# Remote-controlled tracked mower for banks

## Who needs it
- Contractors and councils that mow road banks, dykes and ponds too steep for a seated driver.
- They run the machines all season and repair them in their own workshops. Blades, tracks and other wearing parts must change with hand tools.

## What it is
- A radio-controlled tracked mower, petrol hybrid: 22 hp engine at 3,600 rpm, 24 V electrics, 2.2 kW of travel power.
- Cutting width 900 mm.

## Targets
- Cutting height from 20 mm or lower up to 180 mm, set from the transmitter.
- Works and parks on 30-degree banks, in any direction.
- Travels at 2 km/h or more.
- Mean ground pressure below 15 kPa, for wet banks.
- No more than 1,650 mm long, 1,450 mm wide and 750 mm high, to fit the trailers in use.
- No more than 400 kg.

## Safety
- ISO 5395 is the basis.
- Blades stand still within 5 s of any stop or lost radio link, and travel stops too.
- The engine can run and charge with the blades at rest.

## Surroundings
- Rain, wet grass, dust and hidden stones.
- It will be driven into trees and posts at walking pace.
- Work ends at dusk, so it must light the grass ahead.

## Making it
- 300 machines a year.
- We are a sheet and tube fabricator. The volume does not carry mould or casting tools, and our press brake cannot fold deep, narrow channels.

The designer's answer:

I start with the bank. I take 325 kg as the design mass, so the machine weighs 3,190 N. At 30 degrees, 1,595 N pulls it downhill, and I allow a tenth of the load on the ground, 276 N, for rolling. The tracks must push with 1,870 N.

**Fitting a 900 mm cut between two tracks**

A deck ahead of the tracks is easy to reach, but 880 mm of deck and 1,367 mm of track make 2,250 mm, far over the limit. The deck goes between the tracks. Their inner edges stand 940 mm apart and the deck is 926 mm wide, which leaves 7 mm a side. It will need cleaning, and jamming by stones is to be tested; if they jam, the tracks must move outward, where the size limit leaves 75 mm a side.

I choose a stock rubber track 180 mm wide with 41 links of 72 mm. Two contact lengths of 822 mm carry 3,190 N on 0.296 m², or 10.8 kPa. A 120 mm track would give 16 kPa.

One 900 mm blade on the crankshaft would reach 170 m/s at the tip. Two rotors of 230 mm radius reach 0.23 x 377 = 87 m/s. They stand 220 mm either side of the middle, one 107 mm behind the engine's shaft and one as far ahead, so their paths overlap by 20 mm. They slide to tension their belts, and the blades still run at least 20 mm apart. If the machine crabs across a bank by more than about 5 degrees the wrong way, a strip is left standing. That stays open: if trials show more, it needs longer blades and rotors staggered further.

The engine sits on the deck. On the frame, its belts would have to follow the whole lift. The price is about 106 kg to raise.

**Blades at rest, engine running**

Belts straight from the crankshaft would turn the blades whenever the engine runs. I put a bought electromagnetic clutch-brake on the shaft, under a single-groove pulley that drives the generator all the time. The clutch transmits 80 N m against the engine's 43, and without current its springs brake with 10 N m. The generator's 2.5 kW, with losses, leaves about 13 kW, or some 6 kW a rotor; one XPA belt each carries 9 kW.

**Lifting the deck level**

A deck hinged at one end would tilt by about 25 degrees to raise its middle 190 mm. Instead, two plate cranks a side, joined by a tie bar, pull four hangers, and a 90 mm actuator pushes each tie bar. The cut runs from 10 to 200 mm on 89 mm of stroke.

The top is the hard end, because the hangers lie only 17 degrees from level. Each side carries 520 N, so the hangers pull the deck rearward with 520 / tan 17 = 1.7 kN; I design for 1.8. The cranks then need about 1.7 kN from an actuator rated at 4 kN. A 20 mm guide rod in a ball bushing takes the rearward pull: 1.8 kN x 62 mm above its socket is 112 N m, or 142 MPa. Nose-up on a 30-degree bank, at a 120 mm cut, it reaches 130 N m, or 166 MPa, against a yield of 750. The rods are hardened 42CrMo4, as the balls run on them.

No shaft joins the two sides. The relay board compares the actuators' potentiometers and stops the one that leads. That keeps the middle clear for the engine, but level lifting depends on the electronics: a lost signal must stop both, which is to be proved.

**Climbing**

At the sprocket's 115 mm pitch radius, 1,870 N needs 107 N m a side. A 1.1 kW motor gives 3.5 N m; through a 50:1 worm at 71% that is 124 N m, with 220 at peak. Turning on grass adds about 40 N m to the outer sprocket, which the peak covers. A 4 N m spring brake on the motor holds at least 200 N m at the sprocket, against 91 on the bank.

The worm box lets the motor stand upright. Lying across the box, motor and brake would add 242 mm and reach almost to the middle, where the batteries stand. The sprocket's shaft ends in a flange bearing on an outer plate. Otherwise the peak pull of 1.9 kN would hang wholly on the gearbox's bearings.

At full load the motors draw 114 A and the generator gives about 90. The 38 Ah pack makes up the rest, so a long climb drains it.

**Frame, and what 300 a year allows**

The frame is square tube, 50 and 40 mm with 2.5 mm walls, sawn and welded in a jig, with folded 4 mm beams for the road wheels. These are channels 128 mm deep and 130 wide; if our brake fails a trial fold, they must be welded from two halves. Deck, box and brackets are laser-cut S235 or DC01, folded where needed. The idler's fork is too deep for our brake, so I fold two halves and weld them with a 10 mm plate over the seam. Wheel and idler hubs are turned and their bearing seats finished after welding, which would pull them out of round. The engine's pulley and the rotor hubs are turned from cast-iron bar, so nothing needs a pattern. The tank is stainless, because petrol and condensation stand in it.

Both tracks at peak push with 3.8 kN. On its two middle stays alone, the 42 mm bumper tube would bend at the corners, which stand 330 mm outside them: 1,254 N m, or 433 MPa. So a stay of 40 mm tube runs from each cut-off corner of the frame square to the bumper's wing. No gap between stays is wider than 378 mm, where a push in the middle gives 124 MPa. A push on the bumper's very end turns about the corner stay's foot with 3.8 kN x 201 mm = 765 N m. The bumper's front, 197 mm ahead of that foot, holds this with a pull of 3.9 kN, which bends the middle stays with 64 MPa.

We buy the engine, clutch, generator, gearmotors, actuators, tracks, belts, bearings, batteries, controller and radio.

**Wires and hoses that follow the lift**

The key, stop button and receiver's stop relay lie in series and feed one run line. It alone feeds the coils of contactor, travel brakes and blade clutch, so any stop or lost link cuts the drive, shuts the brakes, stops the blades and earths the magneto. The deck's cables and the petrol hose hang in loops for the lift. The generator's leads leave 65 mm above the deck, to stay under the tap and hose at the highest cut.

**Building and mending it**

The frame is welded and coated, then takes wheels and gearmotors. The deck is built on a bench and raised into the frame from below. Tracks go on with the idlers drawn back 38 mm. Electrics and tank come last.

Blades hang on one bolt each. The belt cover is two halves that slide out with the cutters in place. A rotor belt needs the clutch lowered off the shaft, and the generator's belt needs it removed: slow, but hand-tool work. Batteries come out through the rear door.

**Check against the brief**

- Ratings: met. The cut is 900 mm, with 22 hp at 3,600 rpm, 24 V and 2 x 1.1 kW.
- Cutting height: met, 10 to 200 mm against 20 to 180. At 10 mm the side skirts run 3.5 mm off the ground and the blade bolts' heads 5 mm, so that setting is for level turf.
- Banks: the brakes meet 30 degrees, with 200 N m against 101 at 359 kg. The climb isn't shown: 118 N m is only 5% under the rated 124, on estimated mass and drag, and the gearbox's own rating must be asked for. If either falls short, we need a larger gearmotor. I estimate that it tips nose-up at about 42. Grip (at least tan 30 = 0.58, or the tracks need spikes), and the engine's lubrication at that tilt, are to be tested.
- Speed: met, 2.6 km/h on 24 V and 3.0 on the generator's 28 V.
- Ground pressure: met, 11.9 kPa at 359 kg against 15.
- Size: met, 1,470 x 1,300 mm, and 650 mm high over the guide rods at the highest cut, or 739 with the transmitter on the lid, against 1,650 x 1,450 x 750.
- Mass: met by estimate. A tally by groups comes to about 359 kg, over my 325 but under 400. A climb then takes 118 N m a side, close to the motors' rating, and the ground bears 11.9 kPa. The first machine goes on the scales.
- Blade stop: estimated at 2.7 s, to be timed. Travel stops on the same line. The rest of ISO 5395, thrown stones above all, is to be tested.
- Charging with blades at rest: met by the clutch.
- Hand-tool repairs: met for blades and belts, with the slow belt change above. Levering a track on is to be tested, as the slack only just lets its lugs over the idler. The bearings and bushes that are pressed in would need a press or puller. So we stock wheels, idlers, rollers, rotors, cranks and hangers as spares with these already fitted, and they are bolted on whole: met that way, though they cost more than loose bearings.
- Weather and stones: filters, seals and drains are fitted, and the blades swing back; to be tested.
- Knocks: the bumper stands a full push between its stays and, with a stay of their own, at its corners: 124 MPa against S235's 235. A blow at 3 km/h brings 125 J; the dent has to be worked out, and the blow itself is to be tested. The rear, and the tracks outside the bumper's ends, need guards that aren't in the model yet.
- Dusk: two 18 W lamps meet the grass 2.6 m ahead; to be tested.

The tank holds about 7.4 litres, roughly an hour at full power. The tracks also press down 200 mm of uncut grass on each side, which the next pass has to lift.

design.py (build123d, millimetres) builds the pieces and their assembly, and ends with product, the parts list, where each made piece names the folder of its shop programs. Part 1 of 5:

FILE: design.py
"""Radio-controlled tracked mower: 22 hp petrol hybrid, 900 mm cut. x runs rearward from the engine's shaft."""
import math
from bisect import bisect
from itertools import accumulate

from build123d import *


SIDES = (-1, 1)  # left, right

# ---- Track. Depths are measured inward from its inner face at the edge.
TRACK_Y, TRACK_W, TRACK_LINKS = 560, 180, 41
CARCASS, TREAD_H, CORD_DEPTH = 9, 15, -4
PATH_H, PATH_W = 5, 124  # the raised path of the road wheels
RIB_H, RIB_W = 10, 54  # the steel cores, on which idler and sprocket run
GUIDE_H, GUIDE_GAP, GUIDE_W = 35, 22, 18
TOOTH_HOLE = (42, 21)

# ---- Running gear
WHEEL_D, WHEEL_PITCH, BEAM_X = 134, 274, 39
WHEEL_Z = TREAD_H + CARCASS + PATH_H + WHEEL_D / 2
WHEEL_XS = [BEAM_X + WHEEL_PITCH * (k - 1.5) for k in range(4)]
DISH_T, DISH_R, DISH_Y, DISH_DEPTH = 3, 4, 32, 24
HUB_L, HUB_D, HUB_STEP_D, HUB_BORE = 114, 52, 50, 36
DISH_BORE, IDLER_BORE = HUB_STEP_D + 0.3, HUB_D + 0.2
WHEEL_BEARING, ROLLER_BEARING, ROTOR_BEARING = (17, 40, 12), (15, 35, 11), (20, 47, 14)  # 6203, 6202, 6204
PRESS, ACETAL_PRESS = 0.02, 0.1  # interference of the bearings' outer rings, which turn
AXLE_D, AXLE_THREAD, END_FLOAT, AXLE_PLAY = 22, 24, 0.2, 1  # an axle goes in with play, and its bolts draw the cheeks onto it
AXLE_GROOVE = (16.2, 1.1)  # DIN 471, 17 x 1
BEAM_T, BEAM_W, BEAM_TOP, BEAM_FOOT, BEAM_TOP_L, BEAM_FOOT_L = 4, 130, 190, 62, 838, 926
SCALLOP_L, SCALLOP_H, SCALLOP_BLEND = 150, 26, 90
IDLER_X, IDLER_Z, IDLER_D, IDLER_W, IDLER_RIM, IDLER_RECESS = -521, 232, 156, 20, 9, 6
FORK_BACK, FORK_TOP, FORK_FOOT, FORK_HEEL = 101, 24, -64, -52
FORK_PLATE = (10, 112, 70)
TENSION_TUBE, TENSION_WALL, TENSION_X0, TENSION_X1, TENSION_PLATE_T = 40, 2.5, -368, -160, 16
TENSION_Z = BEAM_TOP + TENSION_TUBE / 2
STEM, STEM_R, STEM_END, TENSION_SCREW_L, TENSION_TRAVEL = 34, 3, -198, 110, 38
ROLLER_X, ROLLER_D, ROLLER_W, ROLLER_Y, ROLLER_RECESS, ROLLER_RING = 45, 92, 26, 32, (51, 3), (72, 1.5)
CIRCLIP_GROOVE, CIRCLIP_LAND = (37, 1.6), 2.4  # DIN 472, 35 x 1.5
ROLLER_SEAT_Y = ROLLER_Y + ROLLER_W - ROLLER_RECESS[1] - CIRCLIP_LAND - CIRCLIP_GROOVE[1] - ROLLER_BEARING[2]
STAND_W, STAND_T, ROLLER_PIN_D = 62, 10, 20

# ---- Track drive
SPROCKET_X, SPROCKET_Z, SPROCKET_TEETH, SPROCKET_T = 599, 221, 10, 16
SPROCKET_ROOT_R, SPROCKET_TIP_R, SPOKES, SPOKE_W, WINDOW_R = 100.6, 126, 6, 26, (40, 82)
SPROCKET_HUB_D, SPROCKET_SPIGOT_D, SPROCKET_HUB_L, SPROCKET_HUB_Y, SET_SCREW_AT = 56, 48, 80, 490, 20
SHAFT_D, SHAFT_BODY_D, SHAFT_END_D, SHAFT_END_Y, SLIP = 25, 30, 20, 603, 0.02
KEY_W, KEY_H, KEY_DEPTH, KEY_L = 8, 7, 4, 70  # DIN 6885 A 8 x 7
PLATE_T, PLATE_Y, PLATE_X0, PLATE_TOP, PLATE_FLANGE = 5, 611, 424, 275, 30
BRACKET_T, BRACKET_W, BRACKET_H, BRACKET_X, BRACKET_BOLT_ZS = 6, 62, 79, 443, (212, 254)
FLANGE_BOLTS, FLANGE_SQUARE, FLANGE_T = 64, 86, 12  # UCF204
REDUCER_Y, REDUCER_BORE_L, REDUCER_FACE, REDUCER_FLANGE_T, REDUCER_BOLTS, WORM_OFFSET, TRACK_RATIO = 314, 112, 82, 16, 106, 63, 50  # NMRV063, tapped flange
REDUCER_SPIGOT = (60, 3.5)  # it carries the gearmotor while the bolts go in
MOTOR_D, MOTOR_L, MOTOR_FOOT, MOTOR_BOX_Z, BRAKE_D, BRAKE_L = 110, 200, 95, 164, 96, 42
SHAFT_Y = REDUCER_Y - REDUCER_BORE_L / 2 + 0.5
KEY_YS = (REDUCER_Y, SPROCKET_HUB_Y + SPROCKET_HUB_L / 2)

# ---- Upper frame
RAIL, RAIL_WALL, RAIL_Y, RAIL_Z, RAIL_X0, FRONT_X = 50, 2.5, 385, 406, -410, -520
RAIL_OUT, RAIL_IN, RAIL_TOP, RAIL_FOOT = RAIL_Y + RAIL / 2, RAIL_Y - RAIL / 2, RAIL_Z + RAIL / 2, RAIL_Z - RAIL / 2
CORNER = RAIL_X0 - FRONT_X  # the front corners are cut off at 45 degrees
POST, POST_WALL, POST_XS, POST_LEAN, POST_L = 40, 2.5, (-378, 424), 18, 315
POST_TOP = (RAIL_OUT + 4, 420)  # y and z of the upper end of its outer face
BUMPER_D, BUMPER_WALL, BUMPER_X, BUMPER_Z, BUMPER_Y = 42, 2.5, -680, 403, 450
BUMPER_R, BUMPER_ANGLE, BUMPER_WING, CAP_T = 100, 45, 140, 3
STAY_Y, STAY_SHORT = 120, 12
CABLE_EYE, CABLE_EYE_WALL, CABLE_EYE_XS, CABLE_EYE_Z = 15, 1.5, (-330, -130, 130, 330), 395
HOOD_T, HOOD_W = 2, 620
HOOD_SECTION = [(-539, RAIL_TOP + 0.7), (-560, 491), (-581, 508), (-643, BUMPER_Z + POST / 2 + 1.2)]
LAMP_Y, LAMP_AT, LAMP_DIP, LAMP_SCREWS, LAMP_SIZE, LAMP_EAR = 215, 30, 10, 124, (140, 44, 30), (16, 5)
LAMP_PLATE_H, LAMP_LENS, LAMP_WINDOW = 54, (106, 34), (150, 60)

# ---- Deck lift
LINK_Y, LINK_T, PIVOT_XS = 428, 8, (-215, 240)
TIE_PIN, TOE_PIN, DECK_PIN = (-17, 90), (118, -70), (-12.5, -141)  # from the crank's pivot
PIVOT_D, PIVOT_COLLAR_D, PIVOT_BUSH_D, TIE_PIN_D, TIE_BUSH_D, HANGER_PIN_D, HANGER_BUSH_D = 20, 30, 23, 10, 14, 16, 18
BOSS_D, BOSS_L, LINK_BOLT_HOLE = 34, 12, 10.2
PIVOT_BUSH_L, SIDE_PLAY = LINK_T + BOSS_L, 0.25
RUN = 0.05  # running clearance, taken off the pin
HANGER_W, HANGER_T, HANGER_SLEEVE_L, LUG_W = 32, 10, 11, 40
HANGER_Y = LINK_Y - LINK_T / 2 - HANGER_SLEEVE_L / 2
HANGER_L = math.dist(TOE_PIN, DECK_PIN)
TIE_T, TIE_H, TIE_END, TIE_GAP, TIE_WEB_SHORT = 4, 26, 15, 20, 27
TIE_L, TIE_X, TIE_Z = PIVOT_XS[1] - PIVOT_XS[0], PIVOT_XS[0] + TIE_PIN[0], RAIL_Z + TIE_PIN[1]
ACTUATOR_Z, ROD_EYE_X, ANCHOR_X, EYE_W, REAR_EYE_W, RAM_D = 566, 22, 383, 19, 15, 22
DOUBLER_T, ANCHOR_PIN_L = 12, 40
BLOCK, BLOCK_TOP, GUIDE_X, GUIDE_D, GUIDE_BOLTS, GUIDE_STUD_L = (100, 50, 60), 438, -5, 20, 58, 20
BUSHING, BLOCK_SHIM_T, KEEPER_T, KEEPER_SCREWS, CRUSH_D = (20, 32, 45), 2, 2, 84, 16  # ISO 10285 series 3
GUIDE_Y, BLOCK_FOOT = RAIL_IN - BLOCK_SHIM_T - BLOCK[1] / 2, BLOCK_TOP - BLOCK[2]
SOCKET_D, SOCKET_H, GUSSET, LUG_FOOT = 36, 45, (80, 40), (60, 25)

# ---- Deck and cutter
DECK_T, DECK_TOP, DECK_L, DECK_W, DECK_SIDE_L, DECK_END_W, SKIRT, LIP = 3, 234, 880, 926, 624, 556, 95, 45
DECK_UNDER = DECK_TOP - DECK_T
BED_T, BED_L, BED_END_L, BED_W, BED_WAIST, BED_EAR = 5, 260, 215, 740, 540, (160, 30)
BED_TOP = DECK_TOP + BED_T
BRACE_T, BRACE_H, BRACE_FOOT, BRACE_SCREW_INSET, BRACE_X, BRACE_Y = 2.5, 50, 28, 16, 302, 318  # a ladder of angles under the deck, round the belts
CUT_W, CUT_RANGE, ROTOR_R = 900, (10, 200), 230
ROTOR_X, ROTOR_Y = 107, CUT_W / 2 - ROTOR_R
ROTOR_SLOT_XS = (80, 131)  # a spindle slides in to take its belt; even at the inner end the two rotors' blades pass 8 apart
ROTOR_RUN_XS = (96, 126)  # from the shortest new belt to the longest worn one
ENGINE_BOLTS, ENGINE_SHAFT_D, ENGINE_KEY, ENGINE_KEY_L = 180, 25.4, 6.35, 64  # 1 inch shaft, 1/4 inch key
GENERATOR_X, GENERATOR_BOLTS, GENERATOR_PULLEY_D, GENERATOR_SLOT = 236.5, 180, 90, 24
GENERATOR_LEAD_Z = DECK_TOP + 65  # its leads stay under the petrol tap and hose at the highest cut
PULLEY_D, GROOVE_ANGLE, OVER_DATUM, PULLEY_HUB, PULLEY_HOLE = 125, 38, 2.8, (50, 8), 138
SPZ, SPA = (8.5, 9, 7, 8), (11, 11, 9, 10)  # ISO 4183 grooves: datum width, depth under the datum, distance to the pulley's face; the belt's height
BELTS = [(224, SPZ), (208, SPA), (193, SPA)]  # height and section: generator, left rotor, right rotor
PULLEY_TOP, PULLEY_FOOT = BELTS[0][0] + SPZ[2], BELTS[2][0] - SPA[2]
PULLEY_W, CLUTCH_TOP = 2 * SPZ[2], BELTS[0][0] - SPZ[2]  # the engine's pulley drives the generator, and the clutch under it the rotors
CLUTCH_D, CLUTCH_L, CLUTCH_BORE_L, CLUTCH_RIM, CLUTCH_FACE, CLUTCH_GAP = 140, 60, 49, -33, -40, 0.4  # rim and friction face: from its top
CLUTCH_ANGLE, CLUTCH_PILLAR_R, CLUTCH_ARM, CLUTCH_SOCKET = -15, 100, (130, 40, 2, 6), (14, 18, 10)  # its torque arm: reach, width, thickness, rise
CLUTCH_LEAD_X, DECK_GROMMET = 143, (10, 5, 16)  # hole, bore, rim
CLUTCH_WASHER = (10.5, 36, 6)  # hardened: it carries the end bolt's preload across the clutch's bore
ROTOR_TOP, ROTOR_H, ROTOR_BODY_D, ROTOR_SPIGOT, ROTOR_BORE, ROTOR_PCD = BELTS[1][0] + SPA[2], 58, 94, (53, 4), 42, 76
ROTOR_FOOT, BEARING_SPAN, ROTOR_FLOAT, SPINDLE_WASHER = ROTOR_TOP - ROTOR_H, 56, 0.6, (10.5, 28, 4)  # DIN 6340
SPINDLE_COLLAR_D, SPINDLE_STEP_D, SPINDLE_SPIGOT_H, THRUST_D, THRUST_H = 60, 26, 7, 44, 12
SPACER_BORE = ROTOR_BEARING[0] + 1
JACK_X, JACK_Z, JACK_L = 44, BED_TOP + 8, 80
CARRIER_T, CARRIER_D, BLADE_R, BLADE_T, BLADE_W, BLADE_PIN_D, BLADE_PLAY = 8, 104, 145, 5, 50, 18, 0.5
BLADE_TIP, BEVEL_ANGLE, BEVEL_LAND, BEVEL_FROM = ROTOR_R - BLADE_R - BLADE_PLAY, 30, 0.5, 34
CUT_HEIGHT = ROTOR_FOOT - CARRIER_T - BLADE_PLAY - BLADE_T
GUIDE_STOP_Z = BLOCK_TOP + CUT_HEIGHT - CUT_RANGE[0] + 2  # the nuts catch the deck just under the actuators' own end
COVER_T, COVER_SPLIT, PILLAR_AT, PILLAR_D, PILLAR_THREAD = 1.5, 1, (63, 125), 18, 12
BRACE_SCREW_YS, STRINGER_SCREW_XS = (-290, 0, 290), (-110, 110)  # clear of the circles of the blades' nuts
COVER_SCREWS = [(s * (BRACE_X - BRACE_SCREW_INSET), y) for s in SIDES for y in BRACE_SCREW_YS] + [(x, s * (BRACE_Y - BRACE_SCREW_INSET)) for s in SIDES for x in STRINGER_SCREW_XS]
CLUTCH_PILLAR_AT = tuple(Vector(CLUTCH_PILLAR_R, 0).rotate(Axis.Z, CLUTCH_ANGLE))[:2]  # two pillars carry the cover beside the clutch, and the rear one holds its arm
PILLARS, COVER_TOP = [(s * x, s * y) for x, y in (PILLAR_AT, CLUTCH_PILLAR_AT) for s in SIDES], DECK_UNDER - BRACE_H
GUARD_X, GUARD_T, GUARD_L, GUARD_W, GUARD_H, GUARD_FOOT = 265, 1.5, 160, 224, 176, 22
GUARD_SCREWS = [(GUARD_X + x, s * (GUARD_W / 2 + 13)) for s in SIDES for x in (-50, 50)]
FLAP_T, FLAP_SLIT, FLAP_H, FLAP_DROP, FLAP_SCREW_DROP, STRIP_T, STRIP_W = 5, 2.5, 87, 8, 22, 6, 20
END_FLAP, CORNER_FLAP = (550, 8, 4), (219, 3, 2)  # length, fingers, screws; they meet in the corners

# ---- Rear box and tank
BOX_X0, BOX_X1, BOX_W, BOX_FOOT, BOX_SEAM, BOX_TOP, BOX_RIDGE_X, BOX_EAVE = 460, 750, 800, 135, 445, 613, 630, 503
SIDE_T, TUB_T, TUB_LIP, PANEL_T, EAR_PLAY = 4, 2.5, 30, 2, 0.5  # the ears of lid and door spring in under their screws
SIDE_BOLT_X, DOOR_BOLT_Z, LID_BOLT_Z, DOOR_SCREW_Y, DOOR_SCREW_Z = 737, 422, 474, 250, 154
VENT_X, VENT_Z, VENT, SEAM_NOTCH, EARTH_AT = 522, 529, (92, 82.5), (464, 11, 7), (-297, 491)
FAN, FAN_DEPTH, GRILLE_T = (120, 105), 38, 4  # size and pitch of the screws
FANS, INLETS = [(s * REDUCER_Y, 370) for s in SIDES], [(s * 100, 250) for s in SIDES]  # in the door: air comes in over the batteries, and leaves past the motors
LID_GRIP = (200, 18)
SOCKET_X, SOCKET_ZS, SOCKET_SCREWS = 607, (489, 542), 42
SEAL_W, SEAL_T, SEAL_GAP = 10, 3, 2
HINGE_Y, HINGE_SCREWS, HINGE_LEAF, KNUCKLE, LID_OPEN = 265, 50, 18, 3.5, 125
DRAINS, DRAIN_D = [(BOX_X1 - 30, s * 356) for s in SIDES], 8
GROMMET_Y, GROMMET_Z, GROMMET_HOLE = 355, 580, 40
LOOM_HOLES = [(-170, 350), (60, 350), (170, 350)]  # y, z in the tub's front: lamps, generator, engine
PANEL_HOLE, PANEL_YS = 22.3, {"lamp": -200, "key": -110, "stop": 0, "meter": 110, "antenna": 200}  # IEC 60947-5-1, 22 mm
SHELF_T, SHELF_Z, SHELF_L, SHELF_W = 3, 400, 250, 490
BATTERY, BATTERY_X, STARTER_BATTERY, STARTER_BATTERY_X = (165, 197, 170), 640, (77, 181, 170), 513
BATTERY_Y, POLE_INSET, POLE_D, POLE_H = BATTERY[1] / 2 + 3, 22, 16, 8
POLE_X, STARTER_POLE_X = BATTERY_X + 60, STARTER_BATTERY_X - 22
STRAP_X, STRAP_L, STRAP_W, STRAP_T, STRAP_FOOT, TRAY_T, TRAY_RIM = 580, 130, 412, 3, 30, 4, 8
PAD, PAD_SQUEEZE = (120, 390, 6), 2
STRAP_SCREWS = [(STRAP_X + x, s * (STRAP_W / 2 + 18)) for s in SIDES for x in (-40, 40)]
BOARD, BOARD_R, BOARD_AT, BOARD_INSET, STANDOFF_H = (110, 200, 1.6), 3, (545, -135), 5, 10
PLUGS = {"left lift": (-40, -55), "lamps": (-40, -20), "engine": (-40, 18), "right lift": (-40, 55), "supply": (40, 60), "meter": (42, 38), "solenoid": (42, 18),
         "switch": (42, -16), "receiver": (42, -40), "left fan": (42, -80), "right fan": (42, -64), "stop": (4, 90), "radio stop": (-11, 90), "drives": (-30, 90), "clutch": (37, 0)}  # the board's sockets
BOARD_HOLES = [(a * (BOARD[0] / 2 - BOARD_INSET), b * (BOARD[1] / 2 - BOARD_INSET)) for a in SIDES for b in (-1, 0, 1)]
UNITS = {"controller": ((545, 115), [(a * 45, b * 92) for a in SIDES for b in SIDES]), "contactor": ((668, 170), [(0, -38), (0, 38)]),
         "fuse": ((668, 50), [(0, -48), (0, 48)]), "generator fuse": ((630, 50), [(0, -48), (0, 48)]), "starter fuse": ((625, -72), [(0, -48), (0, 48)]),
         "solenoid": ((668, -60), [(0, -30), (0, 30)]), "receiver": ((668, -170), [(0, -48), (0, 48)])}  # place on the shelf and screws
FUSE_HOLDER = ((30, 110), (30, 80, 30), 56)
STUDDED = {"contactor": ((50, 92), (50, 58, 80), 30), "fuse": FUSE_HOLDER, "generator fuse": FUSE_HOLDER, "starter fuse": FUSE_HOLDER,
           "solenoid": ((24, 76), (44, 44, 50), 24)}  # foot, body, pitch of the studs
CONTROLLER, TERMINAL_X, TERMINAL_PITCH, STUD_H = (130, 164, 56), 48, 26, 14
ISOLATOR, ISOLATOR_AT, ISOLATOR_STUDS = (40, 96, 40), (708, 168), 24  # under the shelf, behind the door
ISOLATOR_SCREWS, BOOT, BOOT_BORE = [(-5, s * 36) for s in SIDES], (22, 11), POLE_D - 0.6
UNIT_SCREWS = [(x + u, y + v) for (x, y), holes in UNITS.values() for u, v in holes]
TANK_T, TANK_R, TANK_X0, TANK_L, TANK_W, TANK_H, TANK_FOOT = 1.5, 20, 362, 90, 580, 152, (40, 680, 3)
TANK_PAD, TANK_PAD_Y, TANK_SCREWS = (36, 48, 8), 316, 20
TANK_Z, TANK_SCREW_YS = RAIL_TOP + TANK_PAD[2] + TANK_FOOT[2], [s * TANK_PAD_Y + e * TANK_SCREWS / 2 for s in SIDES for e in SIDES]
NECK_Y, NECK_D, NECK_BORE, NECK_H = -200, 42, 35, 28
OUTLET_X, OUTLET, TAP_SPOUT = 384, (22, 24), (26, 16)  # outlet and vent lie on the middle line, so that the tank feeds and breathes on either side slope
TRANSMITTER_AT = (524, 35)

# ---- Standard fasteners: pitch, across flats, height of a hexagon head, of a nut, of a lock nut
METRIC = {3: (0.5, 5.5, 2, 2.4, 4), 5: (0.8, 8, 3.5, 4.7, 6.2), 6: (1, 10, 4, 5.2, 7), 8: (1.25, 13, 5.3, 6.8, 9.2),
          10: (1.5, 16, 6.4, 8.4, 11.4), 12: (1.75, 18, 7.5, 10.8, 14.4), 16: (2, 24, 10, 14.8, 19.6)}
CLEAR = {3: 3.4, 5: 5.5, 6: 6.6, 8: 9, 10: 11, 12: 13.5}
CLINCH = {5: (6.4, 8.7, 2), 6: (8.7, 11, 4)}  # clinch nuts: hole, body, height
WASHER_T, CLINCH_HOLE, TAPPING_HOLE = 2, CLINCH[6][0], 4  # the last is for a 4.8 tapping screw
ROLLER_THREAD, SHAFT_THREAD, PIVOT_THREAD, BLOCK_THREAD, KEEPER_THREAD, GUIDE_THREAD, SPINDLE_THREADS, CARRIER_THREAD, OUTLET_THREAD = 18, 26, 21, 24, 10, 26, (21, 23), 16, 14  # depths of tapped holes
UP, DOWN = (Align.CENTER, Align.CENTER, Align.MIN), (Align.CENTER, Align.CENTER, Align.MAX)
CUT = Mode.SUBTRACT


def polar(r, degrees, about=(0, 0)):
    return about[0] + r * math.cos(math.radians(degrees)), about[1] + r * math.sin(math.radians(degrees))


def tan(degrees):
    return math.tan(math.radians(degrees))


def outline(*corners):
    """A polygon; a third number rounds that corner."""
    with BuildSketch() as s:
        Polygon(*[c[:2] for c in corners], align=None)
        for x, y, r in (c for c in corners if len(c) == 3):
            fillet(s.vertices().sort_by_distance((x, y, 0))[0], r)
    return s.sketch


def inset(points, t):
    """The polyline moved t to its left."""
    normals = [(Vector(b) - Vector(a)).normalized().rotate(Axis.Z, 90) for a, b in zip(points, points[1:])]
    pairs = zip(normals[:1] + normals, normals + normals[-1:])
    return [tuple(Vector(p) + (m + n) * (t / (1 + m.dot(n))))[:2] for p, (m, n) in zip(points, pairs)]


def folded(points, t, r=None):
    """The section of sheet that is folded along points, with its metal to their left and an inside radius r."""
    r, near, far = r or t, list(points), inset(points, t)
    for k in range(1, len(points) - 1):
        left = (Vector(points[k]) - Vector(points[k - 1])).cross(Vector(points[k + 1]) - Vector(points[k])).Z > 0
        near[k], far[k] = (*near[k], r + t * left), (*far[k], r + t * (not left))
    return outline(*near, *far[::-1])


def flange(root, outward, toward, width, height, t):
    """A flange folded 90 degrees toward one side of a sheet. root is the middle of the edge, on the sheet's outer face."""
    section = Plane(root, x_dir=outward, z_dir=Vector(outward).cross(Vector(toward))) * folded([(-t, 0), (2 * t, 0), (2 * t, height)], t)
    return extrude(section, width / 2, both=True, mode=Mode.PRIVATE)


def square_tube(size, wall):
    with BuildSketch() as s:
        RectangleRounded(size, size, 2 * wall)
        RectangleRounded(size - 2 * wall, size - 2 * wall, wall, mode=CUT)
    return s.sketch


def half_section(*corners):
    """Radius and height, to be revolved about z."""
    return Plane.XZ * outline(*corners)


def tapped(d, depth):
    """What a blind tapped hole takes out, from z = 0 down: thread, tap drill and its point."""
    pitch = METRIC[d][0]
    core, floor = round(d - pitch + 0.01, 1) / 2, -depth - 3 * pitch
    with BuildPart() as p:
        revolve(half_section((0, 0), (0, floor - core * tan(20)), (core, floor), (core, -depth), (d / 2, -depth), (d / 2, 0)), Axis.Z)
    return p.part


def groove_width(section, rise):
    """Of a belt's groove, that far over its datum."""
    return section[0] + 2 * rise * tan(GROOVE_ANGLE / 2)


def wedge(section, datum_d, z, low, high):
    """What lies between a groove's flanks, from low to high over its datum."""
    return half_section(*[(datum_d / 2 + rise, z + s * groove_width(section, rise) / 2) for rise, s in ((low, -1), (high, -1), (high, 1), (low, 1))])


def vee(datum_d, z, section):
    return wedge(section, datum_d, z, -section[1], OVER_DATUM)


def wraps(wheels):
    """A band round wheels (centre, radius), anticlockwise: for each its centre, radius, the angle at which the band arrives, and its wrap."""
    leaves = [math.degrees(math.atan2(b[1] - a[1], b[0] - a[0]) - math.acos((r - q) / math.dist(a, b))) for (a, r), (b, q) in zip(wheels, wheels[1:] + wheels[:1])]
    return [(c, r, leaves[k - 1], (leaves[k] - leaves[k - 1]) % 360) for k, (c, r) in enumerate(wheels)]


def band(arcs, depth):
    """All that such a band encloses, depth further in."""
    with BuildSketch() as s:
        with BuildLine():
            for (c, r, start, wrap), (d, q, _, _) in zip(arcs, arcs[1:] + arcs[:1]):
                ThreePointArc(*[polar(r - depth, start + wrap * f, c) for f in (0, 0.5, 1)])
                Line(polar(r - depth, start + wrap, c), polar(q - depth, start + wrap, d))
        make_face()
    return s.sketch


TRACK_ARCS = wraps([((SPROCKET_X, SPROCKET_Z), SPROCKET_ROOT_R + RIB_H), ((IDLER_X, IDLER_Z), IDLER_D / 2 + RIB_H),
                    *[((x, WHEEL_Z), WHEEL_D / 2 + PATH_H) for x in (WHEEL_XS[0], WHEEL_XS[-1])]])
TOP_RUN = polar(1, TRACK_ARCS[1][2])  # the upper run's outward normal
ROLLER_Z = IDLER_Z + (TRACK_ARCS[1][1] - PATH_H - ROLLER_D / 2 - (ROLLER_X - IDLER_X) * TOP_RUN[0]) / TOP_RUN[1]


def track_links(phase):
    """A plane on the track's inner face at each link: x along it, z inward. Phase 0 is the sprocket's top tooth."""
    legs = []
    for (c, r, start, wrap), (d, q, _, _) in zip(TRACK_ARCS, TRACK_ARCS[1:] + TRACK_ARCS[:1]):
        legs += [math.radians(wrap) * (r - CORD_DEPTH), math.dist(polar(r, start + wrap, c), polar(q, start + wrap, d))]
    ends, planes = [0, *accumulate(legs)], []
    first = math.radians((90 - TRACK_ARCS[0][2]) % 360) * (TRACK_ARCS[0][1] - CORD_DEPTH)
    for link in range(TRACK_LINKS):
        s = (first + (link + phase) * ends[-1] / TRACK_LINKS) % ends[-1]
        leg = bisect(ends, s) - 1
        c, r, start, wrap = TRACK_ARCS[leg // 2]
        angle = start + wrap * (1 if leg % 2 else (s - ends[leg]) / legs[leg])
        x, z = polar((s - ends[leg]) * (leg % 2), angle + 90, polar(r, angle, c))
        u, v = polar(1, angle)
        planes.append(Plane((x, 0, z), x_dir=(-v, 0, u), z_dir=(-u, 0, -v)))
    return planes


def ram_travel(cut):
    """How far the actuators stand out from where they are drawn, at that height of cut."""
    def swung(pin, angle):
        return tuple(Vector(pin).rotate(Axis.Z, angle))[:2]

    low, high = -55, 13.5
    for _ in range(30):
        angle = (low + high) / 2
        x, z = swung(TOE_PIN, angle)
        rise = z - math.sqrt(max(HANGER_L ** 2 - (x - DECK_PIN[0]) ** 2, 0)) - DECK_PIN[1]
        low, high = (angle, high) if rise < cut - CUT_HEIGHT else (low, angle)
    x, z = swung(TIE_PIN, angle)
    return round(math.hypot(ANCHOR_X - ROD_EYE_X - x + TIE_PIN[0], z - TIE_PIN[1]) - ANCHOR_X + ROD_EYE_X, 2)


# ======== Running gear

def make_track():
    with BuildPart() as tread:
        for depth, corners in ((-CARCASS + 2, [(-23, 89), (-23, 50), (-11, 40), (-11, 12), (31, 12), (31, 50), (23, 58), (23, 89)]),
                               (-CARCASS - TREAD_H, [(-12, 84), (-12, 55), (0, 45), (0, 17), (20, 17), (20, 45), (12, 53), (12, 84)])):
            with BuildSketch(Plane.XY.offset(depth)):
                add(outline(*corners))
        loft(ruled=True)
        mirror(about=Plane.XZ)
    with BuildPart() as guide:
        for rise, length, width in ((2, 32, GUIDE_W), (GUIDE_H, 16, GUIDE_W - 6)):
            with BuildSketch(Plane.XY.offset(rise)):
                with Locations((0, (GUIDE_GAP + width) / 2)):
                    Rectangle(length, width)
        loft(ruled=True)
        mirror(about=Plane.XZ)
    with BuildPart() as p:
        for outer, inner, width in ((-CARCASS, 0, TRACK_W), (0, PATH_H, PATH_W), (PATH_H, RIB_H, RIB_W)):
            extrude(Plane.XZ * (band(TRACK_ARCS, outer) - band(TRACK_ARCS, inner)), width / 2, both=True)
        with Locations(*track_links(0)):
            Box(*TOOTH_HOLE, 30, mode=CUT)
        add([link * lug for link in track_links(0) for lug in tread.solids()])
        add([link * lug for link in track_links(0.5) for lug in guide.solids()])
        split(bisect_by=Plane.XY)  # the ground flattens the tread under the end wheels
    return p.part


def make_beam():
    side, top, foot = BEAM_W / 2, BEAM_TOP_L / 2, BEAM_FOOT_L / 2
    depth, fold = BEAM_FOOT - BEAM_TOP, -2 * BEAM_T
    with BuildPart() as p:
        extrude(Plane.YZ * folded([(side, depth), (side, 0), (-side, 0), (-side, depth)], BEAM_T), foot, both=True)
        with BuildSketch(Plane.XZ) as cheek:
            add(outline((-top, 1), (-top, fold), (-foot, depth, 10), (foot, depth, 10), (top, fold), (top, 1)))
            radius = (SCALLOP_L ** 2 / 4 + SCALLOP_H ** 2) / (2 * SCALLOP_H)
            with Locations((0, depth + SCALLOP_H - radius)), GridLocations(WHEEL_PITCH, 0, 3, 1):
                Circle(radius, mode=CUT)
            fillet(cheek.vertices().group_by(Axis.Y)[0].sort_by(Axis.X)[1:-1], SCALLOP_BLEND)
            with Locations((0, WHEEL_Z - BEAM_TOP)), GridLocations(WHEEL_PITCH, 0, 4, 1):
                Circle(CLEAR[10] / 2, mode=CUT)
        extrude(amount=BEAM_W, both=True, mode=Mode.INTERSECT)
    return p.part


def make_wheel_hub(left_on=0):
    """left_on is what stays in the bearing seats until the hub has been welded."""
    end, seat = HUB_L / 2, (WHEEL_BEARING[1] - PRESS) / 2 - left_on
    floor, lead = end - WHEEL_BEARING[2], 0.6 + left_on
    half = [(HUB_BORE / 2, floor), (seat, floor), (seat, end - lead), (seat + lead, end), (HUB_STEP_D / 2 - 1, end),
            (HUB_STEP_D / 2, end - 1), (HUB_STEP_D / 2, DISH_Y), (HUB_D / 2, DISH_Y)]
    with BuildPart() as p:
        revolve(half_section(*half, *[(r, -z) for r, z in half[::-1]]), Axis.Z)
    return p.part


def make_wheel_dish():
    with BuildPart() as p:
        revolve(Plane.XZ * folded([(DISH_BORE / 2, 0), (WHEEL_D / 2, 0), (WHEEL_D / 2, DISH_DEPTH)], DISH_T, DISH_R), Axis.Z)
    return p.part


def make_idler_disc():
    rim, face, bore = IDLER_D / 2, IDLER_W / 2, IDLER_BORE / 2
    half = [(bore, face - IDLER_RECESS), (rim - IDLER_RIM - 2, face - IDLER_RECESS), (rim - IDLER_RIM, face), (rim - 2, face), (rim, face - 2)]
    with BuildPart() as p:
        revolve(half_section(*half, *[(r, -z) for r, z in half[::-1]]), Axis.Z)
    return p.part


def stub_axle(body_d, shoulder, journal_d, end, thread, depth):
    """A dead axle with a journal and a tapped hole at each end. The inner rings stand still, and slide on."""
    r = (journal_d - SLIP) / 2
    with BuildPart() as p:
        revolve(half_section((0, 0), (body_d / 2, 0), (body_d / 2, shoulder), (r, shoulder), (r, end - 0.6), (r - 0.6, end), (0, end)), Axis.Z)
        with Locations((0, 0, end)):
            add(tapped(thread, depth), mode=CUT)
        mirror(about=Plane.XY)
    return p.part


def make_axle():
    (root, width), face = AXLE_GROOVE, HUB_L / 2
    with BuildPart() as p:
        add(stub_axle(AXLE_D, face - WHEEL_BEARING[2] - END_FLOAT, WHEEL_BEARING[0], BEAM_W / 2 - BEAM_T - AXLE_PLAY / 2, 10, AXLE_THREAD))
        for s in SIDES:
            revolve(half_section((root / 2, s * face), (AXLE_D / 2, s * face), (AXLE_D / 2, s * (face + width)), (root / 2, s * (face + width))), Axis.Z, mode=CUT)
    return p.part


def make_roller_pin():
    return stub_axle(ROLLER_PIN_D, ROLLER_SEAT_Y, ROLLER_BEARING[0], ROLLER_SEAT_Y + ROLLER_BEARING[2] + END_FLOAT, 8, ROLLER_THREAD)


def make_left_fork_half():
    # The idler's fork is too deep for the press brake, so two halves are welded in front of the stem
    side = BEAM_W / 2
    with BuildPart() as p:
        extrude(folded([(-40, -side), (FORK_BACK, -side), (FORK_BACK, 0)], BEAM_T), 70, both=True)
        with BuildSketch(Plane.XZ):
            add(outline((-27, FORK_TOP, 10), (-34, -20, 10), (76, FORK_FOOT, 15), (88, FORK_HEEL), (FORK_BACK + 1, FORK_HEEL), (FORK_BACK + 1, FORK_TOP)))
            Circle(CLEAR[10] / 2, mode=CUT)
        extrude(amount=BEAM_W, both=True, mode=Mode.INTERSECT)
    return p.part


def make_right_fork_half():
    with BuildPart() as p:
        add(make_left_fork_half().mirror(Plane.XZ))
    return p.part


def make_fork_plate():
    """It backs the fork's seam, and carries the track's pull from the cheeks to the stem."""
    with BuildPart() as p:
        with BuildSketch(Plane.YZ):
            RectangleRounded(*FORK_PLATE[1:], 3)
        extrude(amount=-FORK_PLATE[0])
    return p.part


def make_stem():
    with BuildPart() as p:
        with BuildSketch(Plane.YZ):
            RectangleRounded(STEM, STEM, STEM_R)
        extrude(amount=STEM_END - IDLER_X - FORK_BACK)
    return p.part


def make_tension_tube():
    with BuildPart() as p:
        extrude(Plane.YZ * square_tube(TENSION_TUBE, TENSION_WALL), TENSION_X1 - TENSION_X0)
    return p.part


def make_tension_plate():
    with BuildPart() as p:
        with BuildSketch(Plane.YZ):
            RectangleRounded(TENSION_TUBE, TENSION_TUBE, 5)
            Circle(16 / 2, mode=CUT)  # M16
        extrude(amount=TENSION_PLATE_T)
    return p.part


def make_roller_stand():
    half, foot = STAND_W / 2, round(BEAM_TOP - ROLLER_Z, 2)
    with BuildPart() as p:
        with BuildSketch(Plane.XZ):
            add(outline((-half, foot), (half, foot), (half, 24, 20), (-half, 24, 20)))
            Circle(ROLLER_PIN_D / 2 + 0.15, mode=CUT)
        extrude(amount=STAND_T / 2, both=True)
    return p.part


def make_roller():
    rim, seat, (recess, sunk), (ring, step) = ROLLER_D / 2, (ROLLER_BEARING[1] - ACETAL_PRESS) / 2, ROLLER_RECESS, ROLLER_RING
    floor, face = ROLLER_SEAT_Y - ROLLER_Y, ROLLER_W - sunk
    with BuildPart() as p:
        revolve(half_section((seat - 2.5, 0), (rim, 0, 3), (rim, ROLLER_W, 3), (ring / 2 + 1, ROLLER_W), (ring / 2 - 1, ROLLER_W - step),
                             (recess / 2 + 1, ROLLER_W - step), (recess / 2 - 1, face), (seat + 0.5, face), (seat, face - 0.5), (seat, floor), (seat - 2.5, floor)), Axis.Z)
        with Locations((0, 0, floor + ROLLER_BEARING[2])):
            Cylinder(CIRCLIP_GROOVE[0] / 2, CIRCLIP_GROOVE[1], align=UP, mode=CUT)
    return p.part


# ======== Track drive

def make_sprocket():
    with BuildPart() as p:
        with BuildSketch():
            Circle(SPROCKET_ROOT_R)
            with PolarLocations(0, SPROCKET_TEETH, start_angle=90):
                add(outline((SPROCKET_ROOT_R - 5, -19), (SPROCKET_TIP_R, -7, 6), (SPROCKET_TIP_R, 7, 6), (SPROCKET_ROOT_R - 5, 19)))
            with BuildSketch(mode=CUT) as windows:
                Circle(WINDOW_R[1])
                Circle(WINDOW_R[0], mode=CUT)
                with PolarLocations(WINDOW_R[1] / 2, SPOKES, start_angle=90):
                    Rectangle(WINDOW_R[1] + 10, SPOKE_W, mode=CUT)
                fillet(windows.vertices(), 5)
            Circle(SPROCKET_SPIGOT_D / 2 + 0.2, mode=CUT)
        extrude(amount=SPROCKET_T / 2, both=True)
    return p.part


KEYWAY_TO = SHAFT_D / 2 + KEY_H - KEY_DEPTH + 0.3


def make_sprocket_hub():
    shoulder, bore, spigot = TRACK_Y - SPROCKET_T / 2 - SPROCKET_HUB_Y, SHAFT_D / 2, SPROCKET_SPIGOT_D / 2
    with BuildPart() as p:
        revolve(half_section((bore + 0.8, 0), (SPROCKET_HUB_D / 2 - 1, 0), (SPROCKET_HUB_D / 2, 1), (SPROCKET_HUB_D / 2, shoulder), (spigot, shoulder), (spigot, SPROCKET_HUB_L - 1),
                             (spigot - 1, SPROCKET_HUB_L), (bore + 0.8, SPROCKET_HUB_L), (bore, SPROCKET_HUB_L - 0.8), (bore, 0.8)), Axis.Z)
        Box(KEYWAY_TO, KEY_W, SPROCKET_HUB_L, align=(Align.MIN, Align.CENTER, Align.MIN), mode=CUT)
        with Locations(Plane.YZ.shift_origin((0, 0, SET_SCREW_AT))):
            Cylinder(6 / 2, SPROCKET_HUB_D, align=UP, mode=CUT)  # M6, on the key
    return p.part


def make_drive_shaft():
    seat, body, end = (SHAFT_D - SLIP) / 2, SHAFT_BODY_D / 2, (SHAFT_END_D - SLIP) / 2
    a, b, c, tip = (y - SHAFT_Y for y in (REDUCER_Y + REDUCER_BORE_L / 2, SPROCKET_HUB_Y, SPROCKET_HUB_Y + SPROCKET_HUB_L, SHAFT_END_Y))
    with BuildPart() as p:
        revolve(half_section((0, 0), (seat - 1, 0), (seat, 1), (seat, a), (body, a), (body, b), (seat, b), (seat, c - 1), (seat - 1, c), (end, c), (end, tip - 1), (end - 1, tip),
                             (4 * tan(30), tip), (0, tip - 4)), Axis.Z)
        with Locations(Rot(180, 0, 0)):
            add(tapped(10, SHAFT_THREAD), mode=CUT)
        with BuildSketch(Plane.YZ.offset(SHAFT_D / 2 - KEY_DEPTH)):
            with Locations(*[(0, y - SHAFT_Y) for y in KEY_YS]):
                SlotOverall(KEY_L, KEY_W, rotation=90)
        extrude(amount=KEY_H, mode=CUT)
    return p.part


def make_outer_plate():
    """The left one. It is drawn about the sprocket's axis, its outer face at y = 0."""
    front, back, top, foot, step = PLATE_X0 - SPROCKET_X, 48, PLATE_TOP - SPROCKET_Z, -46, -24
    with BuildPart() as p:
        extrude(Plane.YZ * folded([(PLATE_FLANGE, top), (0, top), (0, foot)], PLATE_T), -front, both=True)
        with BuildSketch(Plane.XZ):
            add(outline((front, top + 1), (front, step, 5), (-95, step, 5), (-75, foot, 5), (back, foot, 10), (back, top + 1)))
            with GridLocations(FLANGE_BOLTS, FLANGE_BOLTS, 2, 2):
                Circle(CLEAR[10] / 2, mode=CUT)
            with Locations(*[(BRACKET_X - SPROCKET_X, z - SPROCKET_Z) for z in BRACKET_BOLT_ZS]):
                Circle(CLEAR[10] / 2, mode=CUT)
        extrude(amount=PLATE_FLANGE, both=True, mode=Mode.INTERSECT)
    return p.part


def make_right_outer_plate():
    with BuildPart() as p:
        add(make_outer_plate().mirror(Plane.XZ))
    return p.part


def make_plate_bracket():
    back = BEAM_X + BEAM_TOP_L / 2 - BRACKET_X
    with BuildPart() as p:
        with BuildSketch(Plane.XZ):
            add(outline((back - BRACKET_W, 0), (back, 0), (back, BRACKET_H, 3), (back - BRACKET_W, BRACKET_H, 8)))
            with Locations(*[(0, z - BEAM_TOP) for z in BRACKET_BOLT_ZS]):
                Circle(CLEAR[10] / 2, mode=CUT)
        extrude(amount=BRACKET_T / 2, both=True)
    return p.part


def make_flange_bearing():
    with BuildPart() as p:
        with BuildSketch():
            RectangleRounded(FLANGE_SQUARE, FLANGE_SQUARE, 11)
            with GridLocations(FLANGE_BOLTS, FLANGE_BOLTS, 2, 2):
                Circle(6, mode=CUT)
        extrude(amount=FLANGE_T)
        Cone(32, 28, 24, align=UP)
        revolve(half_section((0, 0), (15, 0), (15, 8), (17.1, 8), (17.1, 22), (15, 22), (15, 25), (0, 25)), Axis.Z, mode=CUT)
    return p.part


def make_flange_insert():
    with BuildPart() as p:
        revolve(half_section((10, 2.3), (14.8, 2.3), (14.8, 8.1), (17.05, 8.1), (17.05, 21.9), (14.8, 21.9), (14.8, 33.3), (10, 33.3)), Axis.Z)
        with Locations(Plane.YZ.shift_origin((0, 0, 28.7))):
            Cylinder(3, 20, align=UP, mode=CUT)
    return p.part


def make_reducer():
    # Worm gearbox, with its flange toward -y; it and its motor stand in the rear box
    with BuildPart() as p:
        with BuildSketch(Plane.XZ):
            RectangleRounded(144, 144, 26)
        extrude(amount=51, both=True)
        with Locations((-WORM_OFFSET, 0, -72)):
            Cylinder(38, 72 + MOTOR_FOOT, align=UP)
        with Locations((-WORM_OFFSET, 0, MOTOR_FOOT)):
            Cylinder(MOTOR_D / 2, 10, align=DOWN)
        with Locations((66, 0, 0)), GridLocations(0, 16, 1, 6):
            Box(20, 5, 90)
        with Locations(Plane.XZ):
            Cylinder(50, REDUCER_FACE, align=UP)
        with BuildSketch(Plane.XZ.offset(REDUCER_FACE)):
            RectangleRounded(142, 142, 16)
            with GridLocations(REDUCER_BOLTS, REDUCER_BOLTS, 2, 2):
                Circle(10 / 2, mode=CUT)  # M10
        extrude(amount=-REDUCER_FLANGE_T)
        with Locations(Plane.XZ.offset(REDUCER_FACE)):
            Cylinder(REDUCER_SPIGOT[0] / 2, REDUCER_SPIGOT[1], align=UP)
        chamfer(p.edges().group_by(Axis.Y)[0], 0.8)
        with Locations(Plane.XZ):
            Cylinder(20.03, 3 * REDUCER_FACE, mode=CUT)
            Cylinder(47, 32.2, mode=CUT)
        with Locations((-WORM_OFFSET, 0, -60)):
            Cylinder(12.53, 60 + MOTOR_FOOT, align=UP, mode=CUT)
        with Locations((-WORM_OFFSET, 0, 0)):
            Cylinder(19, 70.2, mode=CUT)
    return p.part


def make_right_reducer():
    with BuildPart() as p:
        add(make_reducer().mirror(Plane.XZ))
    return p.part


def make_worm_wheel():
    with BuildPart() as p:
        Cylinder(20, REDUCER_BORE_L)
        Cylinder(44.7, 32)
        Cylinder(SHAFT_D / 2, REDUCER_BORE_L, mode=CUT)
        chamfer(p.edges().filter_by(GeomType.CIRCLE).sort_by(SortBy.RADIUS)[:2], 0.8)
        Box(KEYWAY_TO, KEY_W, REDUCER_BORE_L, align=(Align.MIN, Align.CENTER, Align.CENTER), mode=CUT)
    return p.part


def make_track_motor():
    r = MOTOR_D / 2
    with BuildPart() as p:
        revolve(half_section((12.53, 0), (r, 0), (r, MOTOR_L, 4), (8.53, MOTOR_L), (8.53, MOTOR_L - 14), (r - 6, MOTOR_L - 14), (r - 6, 135), (37, 135),
                             (37, 30), (r - 6, 30), (r - 6, 14), (12.53, 14)), Axis.Z)
        with Locations((r + 5, 0, MOTOR_BOX_Z)):
            Box(20, 40, 28)  # terminal box
    return p.part

def make_armature():
    top = MOTOR_FOOT + MOTOR_L
    with BuildPart() as p:
        revolve(half_section((0, -58), (12.5, -58), (12.5, -35), (18, -35), (18, 35), (12.5, 35), (12.5, MOTOR_FOOT + 30), (36, MOTOR_FOOT + 30), (36, MOTOR_FOOT + 135),
                             (20, MOTOR_FOOT + 145), (20, top - 22), (8.5, top - 22), (8.5, top + 6), (36, top + 6), (36, top + 13), (0, top + 13)), Axis.Z)
    return p.part


def make_brake():
    with BuildPart() as p:
        revolve(half_section((9, 0), (BRAKE_D / 2, 0), (BRAKE_D / 2, BRAKE_L, 5), (0, BRAKE_L), (0, 13.3), (38, 13.3), (38, 5.7), (9, 5.7)), Axis.Z)
    return p.part


# ======== Upper frame

def mitred_tube(length, start, end):
    """Rail tube along x; each cut passes through its axis and leans by that angle toward +x on its +y side."""
    a, b = RAIL * tan(start), RAIL * tan(end)
    with BuildPart() as p:
        extrude(Plane.YZ.offset(-RAIL) * square_tube(RAIL, RAIL_WALL), length + 2 * RAIL)
        extrude(outline((-a, -RAIL), (length - b, -RAIL), (length + b, RAIL), (a, RAIL)), RAIL, both=True, mode=Mode.INTERSECT)
    return p.part


RAIL_L, CORNER_L, FRONT_L, REAR_L, MITRE = BOX_X0 - RAIL_X0, CORNER * math.sqrt(2), 2 * (RAIL_Y - CORNER), 2 * RAIL_IN, 22.5
RAIL_HOLES = [(x - RAIL_X0, PIVOT_D + 0.2) for x in PIVOT_XS] + [(GUIDE_X + s * GUIDE_BOLTS / 2 - RAIL_X0, CRUSH_D + 0.2) for s in SIDES]


def make_rail():
    with BuildPart() as p:
        add(mitred_tube(RAIL_L, MITRE, 0))
        for x, d in RAIL_HOLES:
            with Locations(Plane.XZ.shift_origin((x, 0, 0))):
                Cylinder(d / 2, RAIL, mode=CUT)
    return p.part


def make_crush_sleeve():
    return sleeve(CLEAR[10], CRUSH_D, RAIL, lead=0)  # the guide block's bolts draw on it


def make_corner_tube():
    return mitred_tube(CORNER_L, MITRE, -MITRE)


def make_front_tube():
    return mitred_tube(FRONT_L, MITRE, -MITRE)


def make_rear_tube():
    return mitred_tube(REAR_L, 0, 0)


def make_tank_pad():
    with BuildPart() as p:
        with BuildSketch():
            RectangleRounded(*TANK_PAD[:2], 4)
            with GridLocations(0, TANK_SCREWS, 1, 2):
                Circle(6 / 2, mode=CUT)  # M6
        extrude(amount=TANK_PAD[2])
    return p.part


def make_cable_eye():
    """Tumbled and coated, so that it does not chafe the lamps' sheathed cable."""
    with BuildPart() as p:
        extrude(Plane.YZ * square_tube(CABLE_EYE, CABLE_EYE_WALL), CABLE_EYE / 2, both=True)
    return p.part


def on_post(y, z):
    """A point of the frame in the post's own x (down along it) and y (outward)."""
    return tuple(Vector(y - POST_TOP[0], z - POST_TOP[1]).rotate(Axis.Z, 90 - POST_LEAN) + Vector(0, POST / 2))[:2]


POST_NOTCH_R = 2 * RAIL_WALL  # the rail's own corner
POST_NOTCH = [on_post(RAIL_OUT, RAIL_TOP + 10), on_post(RAIL_OUT, RAIL_FOOT), on_post(RAIL_OUT - 45, RAIL_FOOT)]
POST_HEEL = [on_post(TRACK_Y - BEAM_W / 2, z) for z in (BEAM_TOP + 30, BEAM_FOOT + 40)]


def make_post():
    with BuildPart() as p:
        extrude(Plane.YZ * square_tube(POST, POST_WALL), POST_L)
        extrude(outline(POST_NOTCH[0], (*POST_NOTCH[1], POST_NOTCH_R), POST_NOTCH[2], (-30, -POST)), POST, both=True, mode=CUT)
        extrude(outline(*POST_HEEL, (POST_L + 30, POST)), POST, both=True, mode=CUT)
    return p.part


BUMPER_END = polar(BUMPER_WING, 90 - BUMPER_ANGLE, (0, BUMPER_Y))
STAY_L = FRONT_X - RAIL / 2 - BUMPER_X
CORNER_MIDDLE = ((RAIL_X0 + FRONT_X) / 2, RAIL_Y - CORNER / 2)
CORNER_STAY_L = (CORNER_MIDDLE[0] - BUMPER_X + BUMPER_Y - CORNER_MIDDLE[1]) / math.sqrt(2) - RAIL / 2  # the bumper's wing lies parallel to the corner tube
CORNER_STAY_AT = polar(CORNER_STAY_L + RAIL / 2, 180 - BUMPER_ANGLE, CORNER_MIDDLE)


def make_bumper():
    x, y = BUMPER_END
    with BuildPart() as p:
        with BuildLine() as path:
            FilletPolyline((x, -y), (0, -BUMPER_Y), (0, BUMPER_Y), (x, y), radius=BUMPER_R)
        with BuildSketch(Plane(path.line @ 0, z_dir=path.line % 0)):
            Circle(BUMPER_D / 2)
            Circle(BUMPER_D / 2 - BUMPER_WALL, mode=CUT)
        sweep()
    return p.part


def make_bumper_cap():
    with BuildPart() as p:
        Cylinder(BUMPER_D / 2, CAP_T, align=UP)
    return p.part


def make_bumper_stay(length=STAY_L):
    """Coped to the bumper, whose axis is z here."""
    with BuildPart() as p:
        extrude(Plane.YZ.offset(STAY_SHORT) * square_tube(POST, POST_WALL), length - STAY_SHORT)
        Cylinder(BUMPER_D / 2, 2 * POST, mode=CUT)
    return p.part


HOOD_DOWN = (Vector(HOOD_SECTION[3]) - Vector(HOOD_SECTION[2])).normalized()
HOOD_FACE = Plane((HOOD_SECTION[2][0] + LAMP_AT * HOOD_DOWN.X, 0, HOOD_SECTION[2][1] + LAMP_AT * HOOD_DOWN.Y), x_dir=(0, 1, 0), z_dir=(HOOD_DOWN.Y, 0, -HOOD_DOWN.X))
LAMP_AIM = Vector(-1, 0, 0).rotate(Axis.Y, -LAMP_DIP)
LAMP_FACE = Plane(HOOD_FACE.origin - HOOD_FACE.z_dir * HOOD_T + LAMP_AIM.cross(Vector(0, LAMP_PLATE_H / 2, 0)), x_dir=(0, 1, 0), z_dir=LAMP_AIM)


def make_hood():
    with BuildPart() as p:
        extrude(Plane.XZ * folded(HOOD_SECTION, HOOD_T), HOOD_W / 2, both=True)
        with BuildSketch(HOOD_FACE):
            with Locations((0, LAMP_WINDOW[1] / 2 + 3 * HOOD_T)), GridLocations(2 * LAMP_Y, 0, 2, 1):
                RectangleRounded(*LAMP_WINDOW, 8)
        extrude(amount=HOOD_T + 1, both=True, mode=CUT)
    return p.part


def make_lamp_plate():
    """It stands in the hood, and dips the lamps' beams to meet the grass 2.6 m ahead."""
    with BuildPart() as p:
        with BuildSketch():
            RectangleRounded(HOOD_W - 2 * HOOD_T, LAMP_PLATE_H, 2)
            with GridLocations(2 * LAMP_Y, 0, 2, 1):
                RectangleRounded(*LAMP_LENS, 5, mode=CUT)
                with GridLocations(LAMP_SCREWS, 0, 2, 1):
                    Circle(CLEAR[5] / 2, mode=CUT)
        extrude(amount=-HOOD_T)
    return p.part


def make_hood_end():
    a, b, c, d = inset(HOOD_SECTION, HOOD_T)
    with BuildPart() as p:
        extrude(Plane.XZ * outline(a, (*b, HOOD_T), (*c, HOOD_T), d), HOOD_T / 2, both=True)
    return p.part


def make_lamp():
    with BuildPart() as p:
        Box(*LAMP_SIZE, align=DOWN)
        fillet(p.edges().filter_by(Axis.Z), 6)
        with Locations((0, 0, -LAMP_EAR[1])), GridLocations(LAMP_SIZE[0], 0, 2, 1):
            Box(2 * LAMP_EAR[0], *LAMP_SIZE[1:], align=DOWN, mode=CUT)
        with Locations((0, 0, -LAMP_SIZE[2])), GridLocations(12, 0, 8, 1):
            Box(7, LAMP_SIZE[1], 10, mode=CUT)
        with GridLocations(26, 0, 4, 1):
            Cone(4, 11, 7, align=DOWN, mode=CUT)
        with GridLocations(LAMP_SCREWS, 0, 2, 1):
            Hole(CLEAR[5] / 2)
    return p.part


# ======== Deck lift

BOSS_Y, PIVOT_FACE = LINK_Y - LINK_T / 2 - BOSS_L, LINK_Y + LINK_T / 2 + SIDE_PLAY


def make_pivot_pin():
    collar, journal, r, run = BOSS_Y - SIDE_PLAY - RAIL_OUT, PIVOT_FACE - RAIL_OUT, PIVOT_D / 2, (PIVOT_D - RUN) / 2
    with BuildPart() as p:
        revolve(half_section((0, -RAIL - 3), (r - 1, -RAIL - 3), (r, -RAIL - 2), (r, 0), (PIVOT_COLLAR_D / 2, 0), (PIVOT_COLLAR_D / 2, collar), (run, collar),
                             (run, journal - 0.5), (run - 0.5, journal), (0, journal)), Axis.Z)
        with Locations((0, 0, journal)):
            add(tapped(12, PIVOT_THREAD), mode=CUT)
    return p.part


def make_crank():
    with BuildPart() as p:
        with BuildSketch(Plane.XZ):
            add(outline((-36, 108, 16), (-26, -17, 26), (72, -86, 30), (134, -86, 15), (134, -54, 15), (96, -54, 8), (-9, 108, 16)))
            Circle(PIVOT_BUSH_D / 2, mode=CUT)
            with Locations(TIE_PIN):
                Circle(TIE_BUSH_D / 2, mode=CUT)
            with Locations(TOE_PIN):
                Circle(LINK_BOLT_HOLE / 2, mode=CUT)
        extrude(amount=LINK_T / 2, both=True)
    return p.part


def make_crank_boss():
    """Welded behind the crank, it lengthens the pivot's bush to lie under both hanger and tie bar."""
    return sleeve(PIVOT_BUSH_D, BOSS_D, BOSS_L)


def make_hanger_sleeve():
    """A bolt clamps its whole end face to crank or lug, and the hanger swings on it."""
    return sleeve(LINK_BOLT_HOLE, HANGER_PIN_D - RUN, HANGER_SLEEVE_L, lead=0.3)


def make_hanger():
    with BuildPart() as p:
        with BuildSketch(Plane.XZ):
            SlotCenterToCenter(HANGER_L, HANGER_W)
            with GridLocations(HANGER_L, 0, 2, 1):
                Circle(HANGER_BUSH_D / 2, mode=CUT)
        extrude(amount=HANGER_T / 2, both=True)
    return p.part


def make_tie_cheek():
    x, z = ROD_EYE_X - TIE_X, ACTUATOR_Z - TIE_Z
    with BuildPart() as p:
        with BuildSketch(Plane.XZ):
            with Locations((TIE_L / 2, 0)):
                RectangleRounded(TIE_L + 2 * TIE_END, TIE_H, 9)
            add(outline((x - 35, 0), (x + 14, 0), (x + 14, z + 14, 11), (x - 11, z + 14, 11)))
            with Locations((0, 0), (TIE_L, 0), (x, z)):
                Circle(TIE_PIN_D / 2 + 0.1, mode=CUT)
        extrude(amount=TIE_T / 2, both=True)
    return p.part


def make_tie_web():
    with BuildPart() as p:
        Box(TIE_L - 2 * TIE_WEB_SHORT, TIE_GAP, TIE_T, align=DOWN)
    return p.part


def make_anchor():
    foot = RAIL_FOOT + 3 - ACTUATOR_Z
    with BuildPart() as p:
        with BuildSketch(Plane.XZ):
            add(outline((14, 14, 11), (-13, 14, 11), (-13, -22, 10), (-53, -124, 10), (-53, -144, 3), (0, foot, 3), (14, foot, 3)))
            Circle(TIE_PIN_D / 2, mode=CUT)
        extrude(amount=LINK_T / 2, both=True)
    return p.part


def make_anchor_doubler():
    """It stands on the rail behind the anchor, and holds the overhung pin square."""
    foot = RAIL_TOP - ACTUATOR_Z
    with BuildPart() as p:
        with BuildSketch(Plane.XZ):
            add(outline((13, 13, 11), (-12, 13, 11), (-12, foot), (13, foot)))
            Circle(TIE_PIN_D / 2, mode=CUT)
        extrude(amount=DOUBLER_T / 2, both=True)
    return p.part
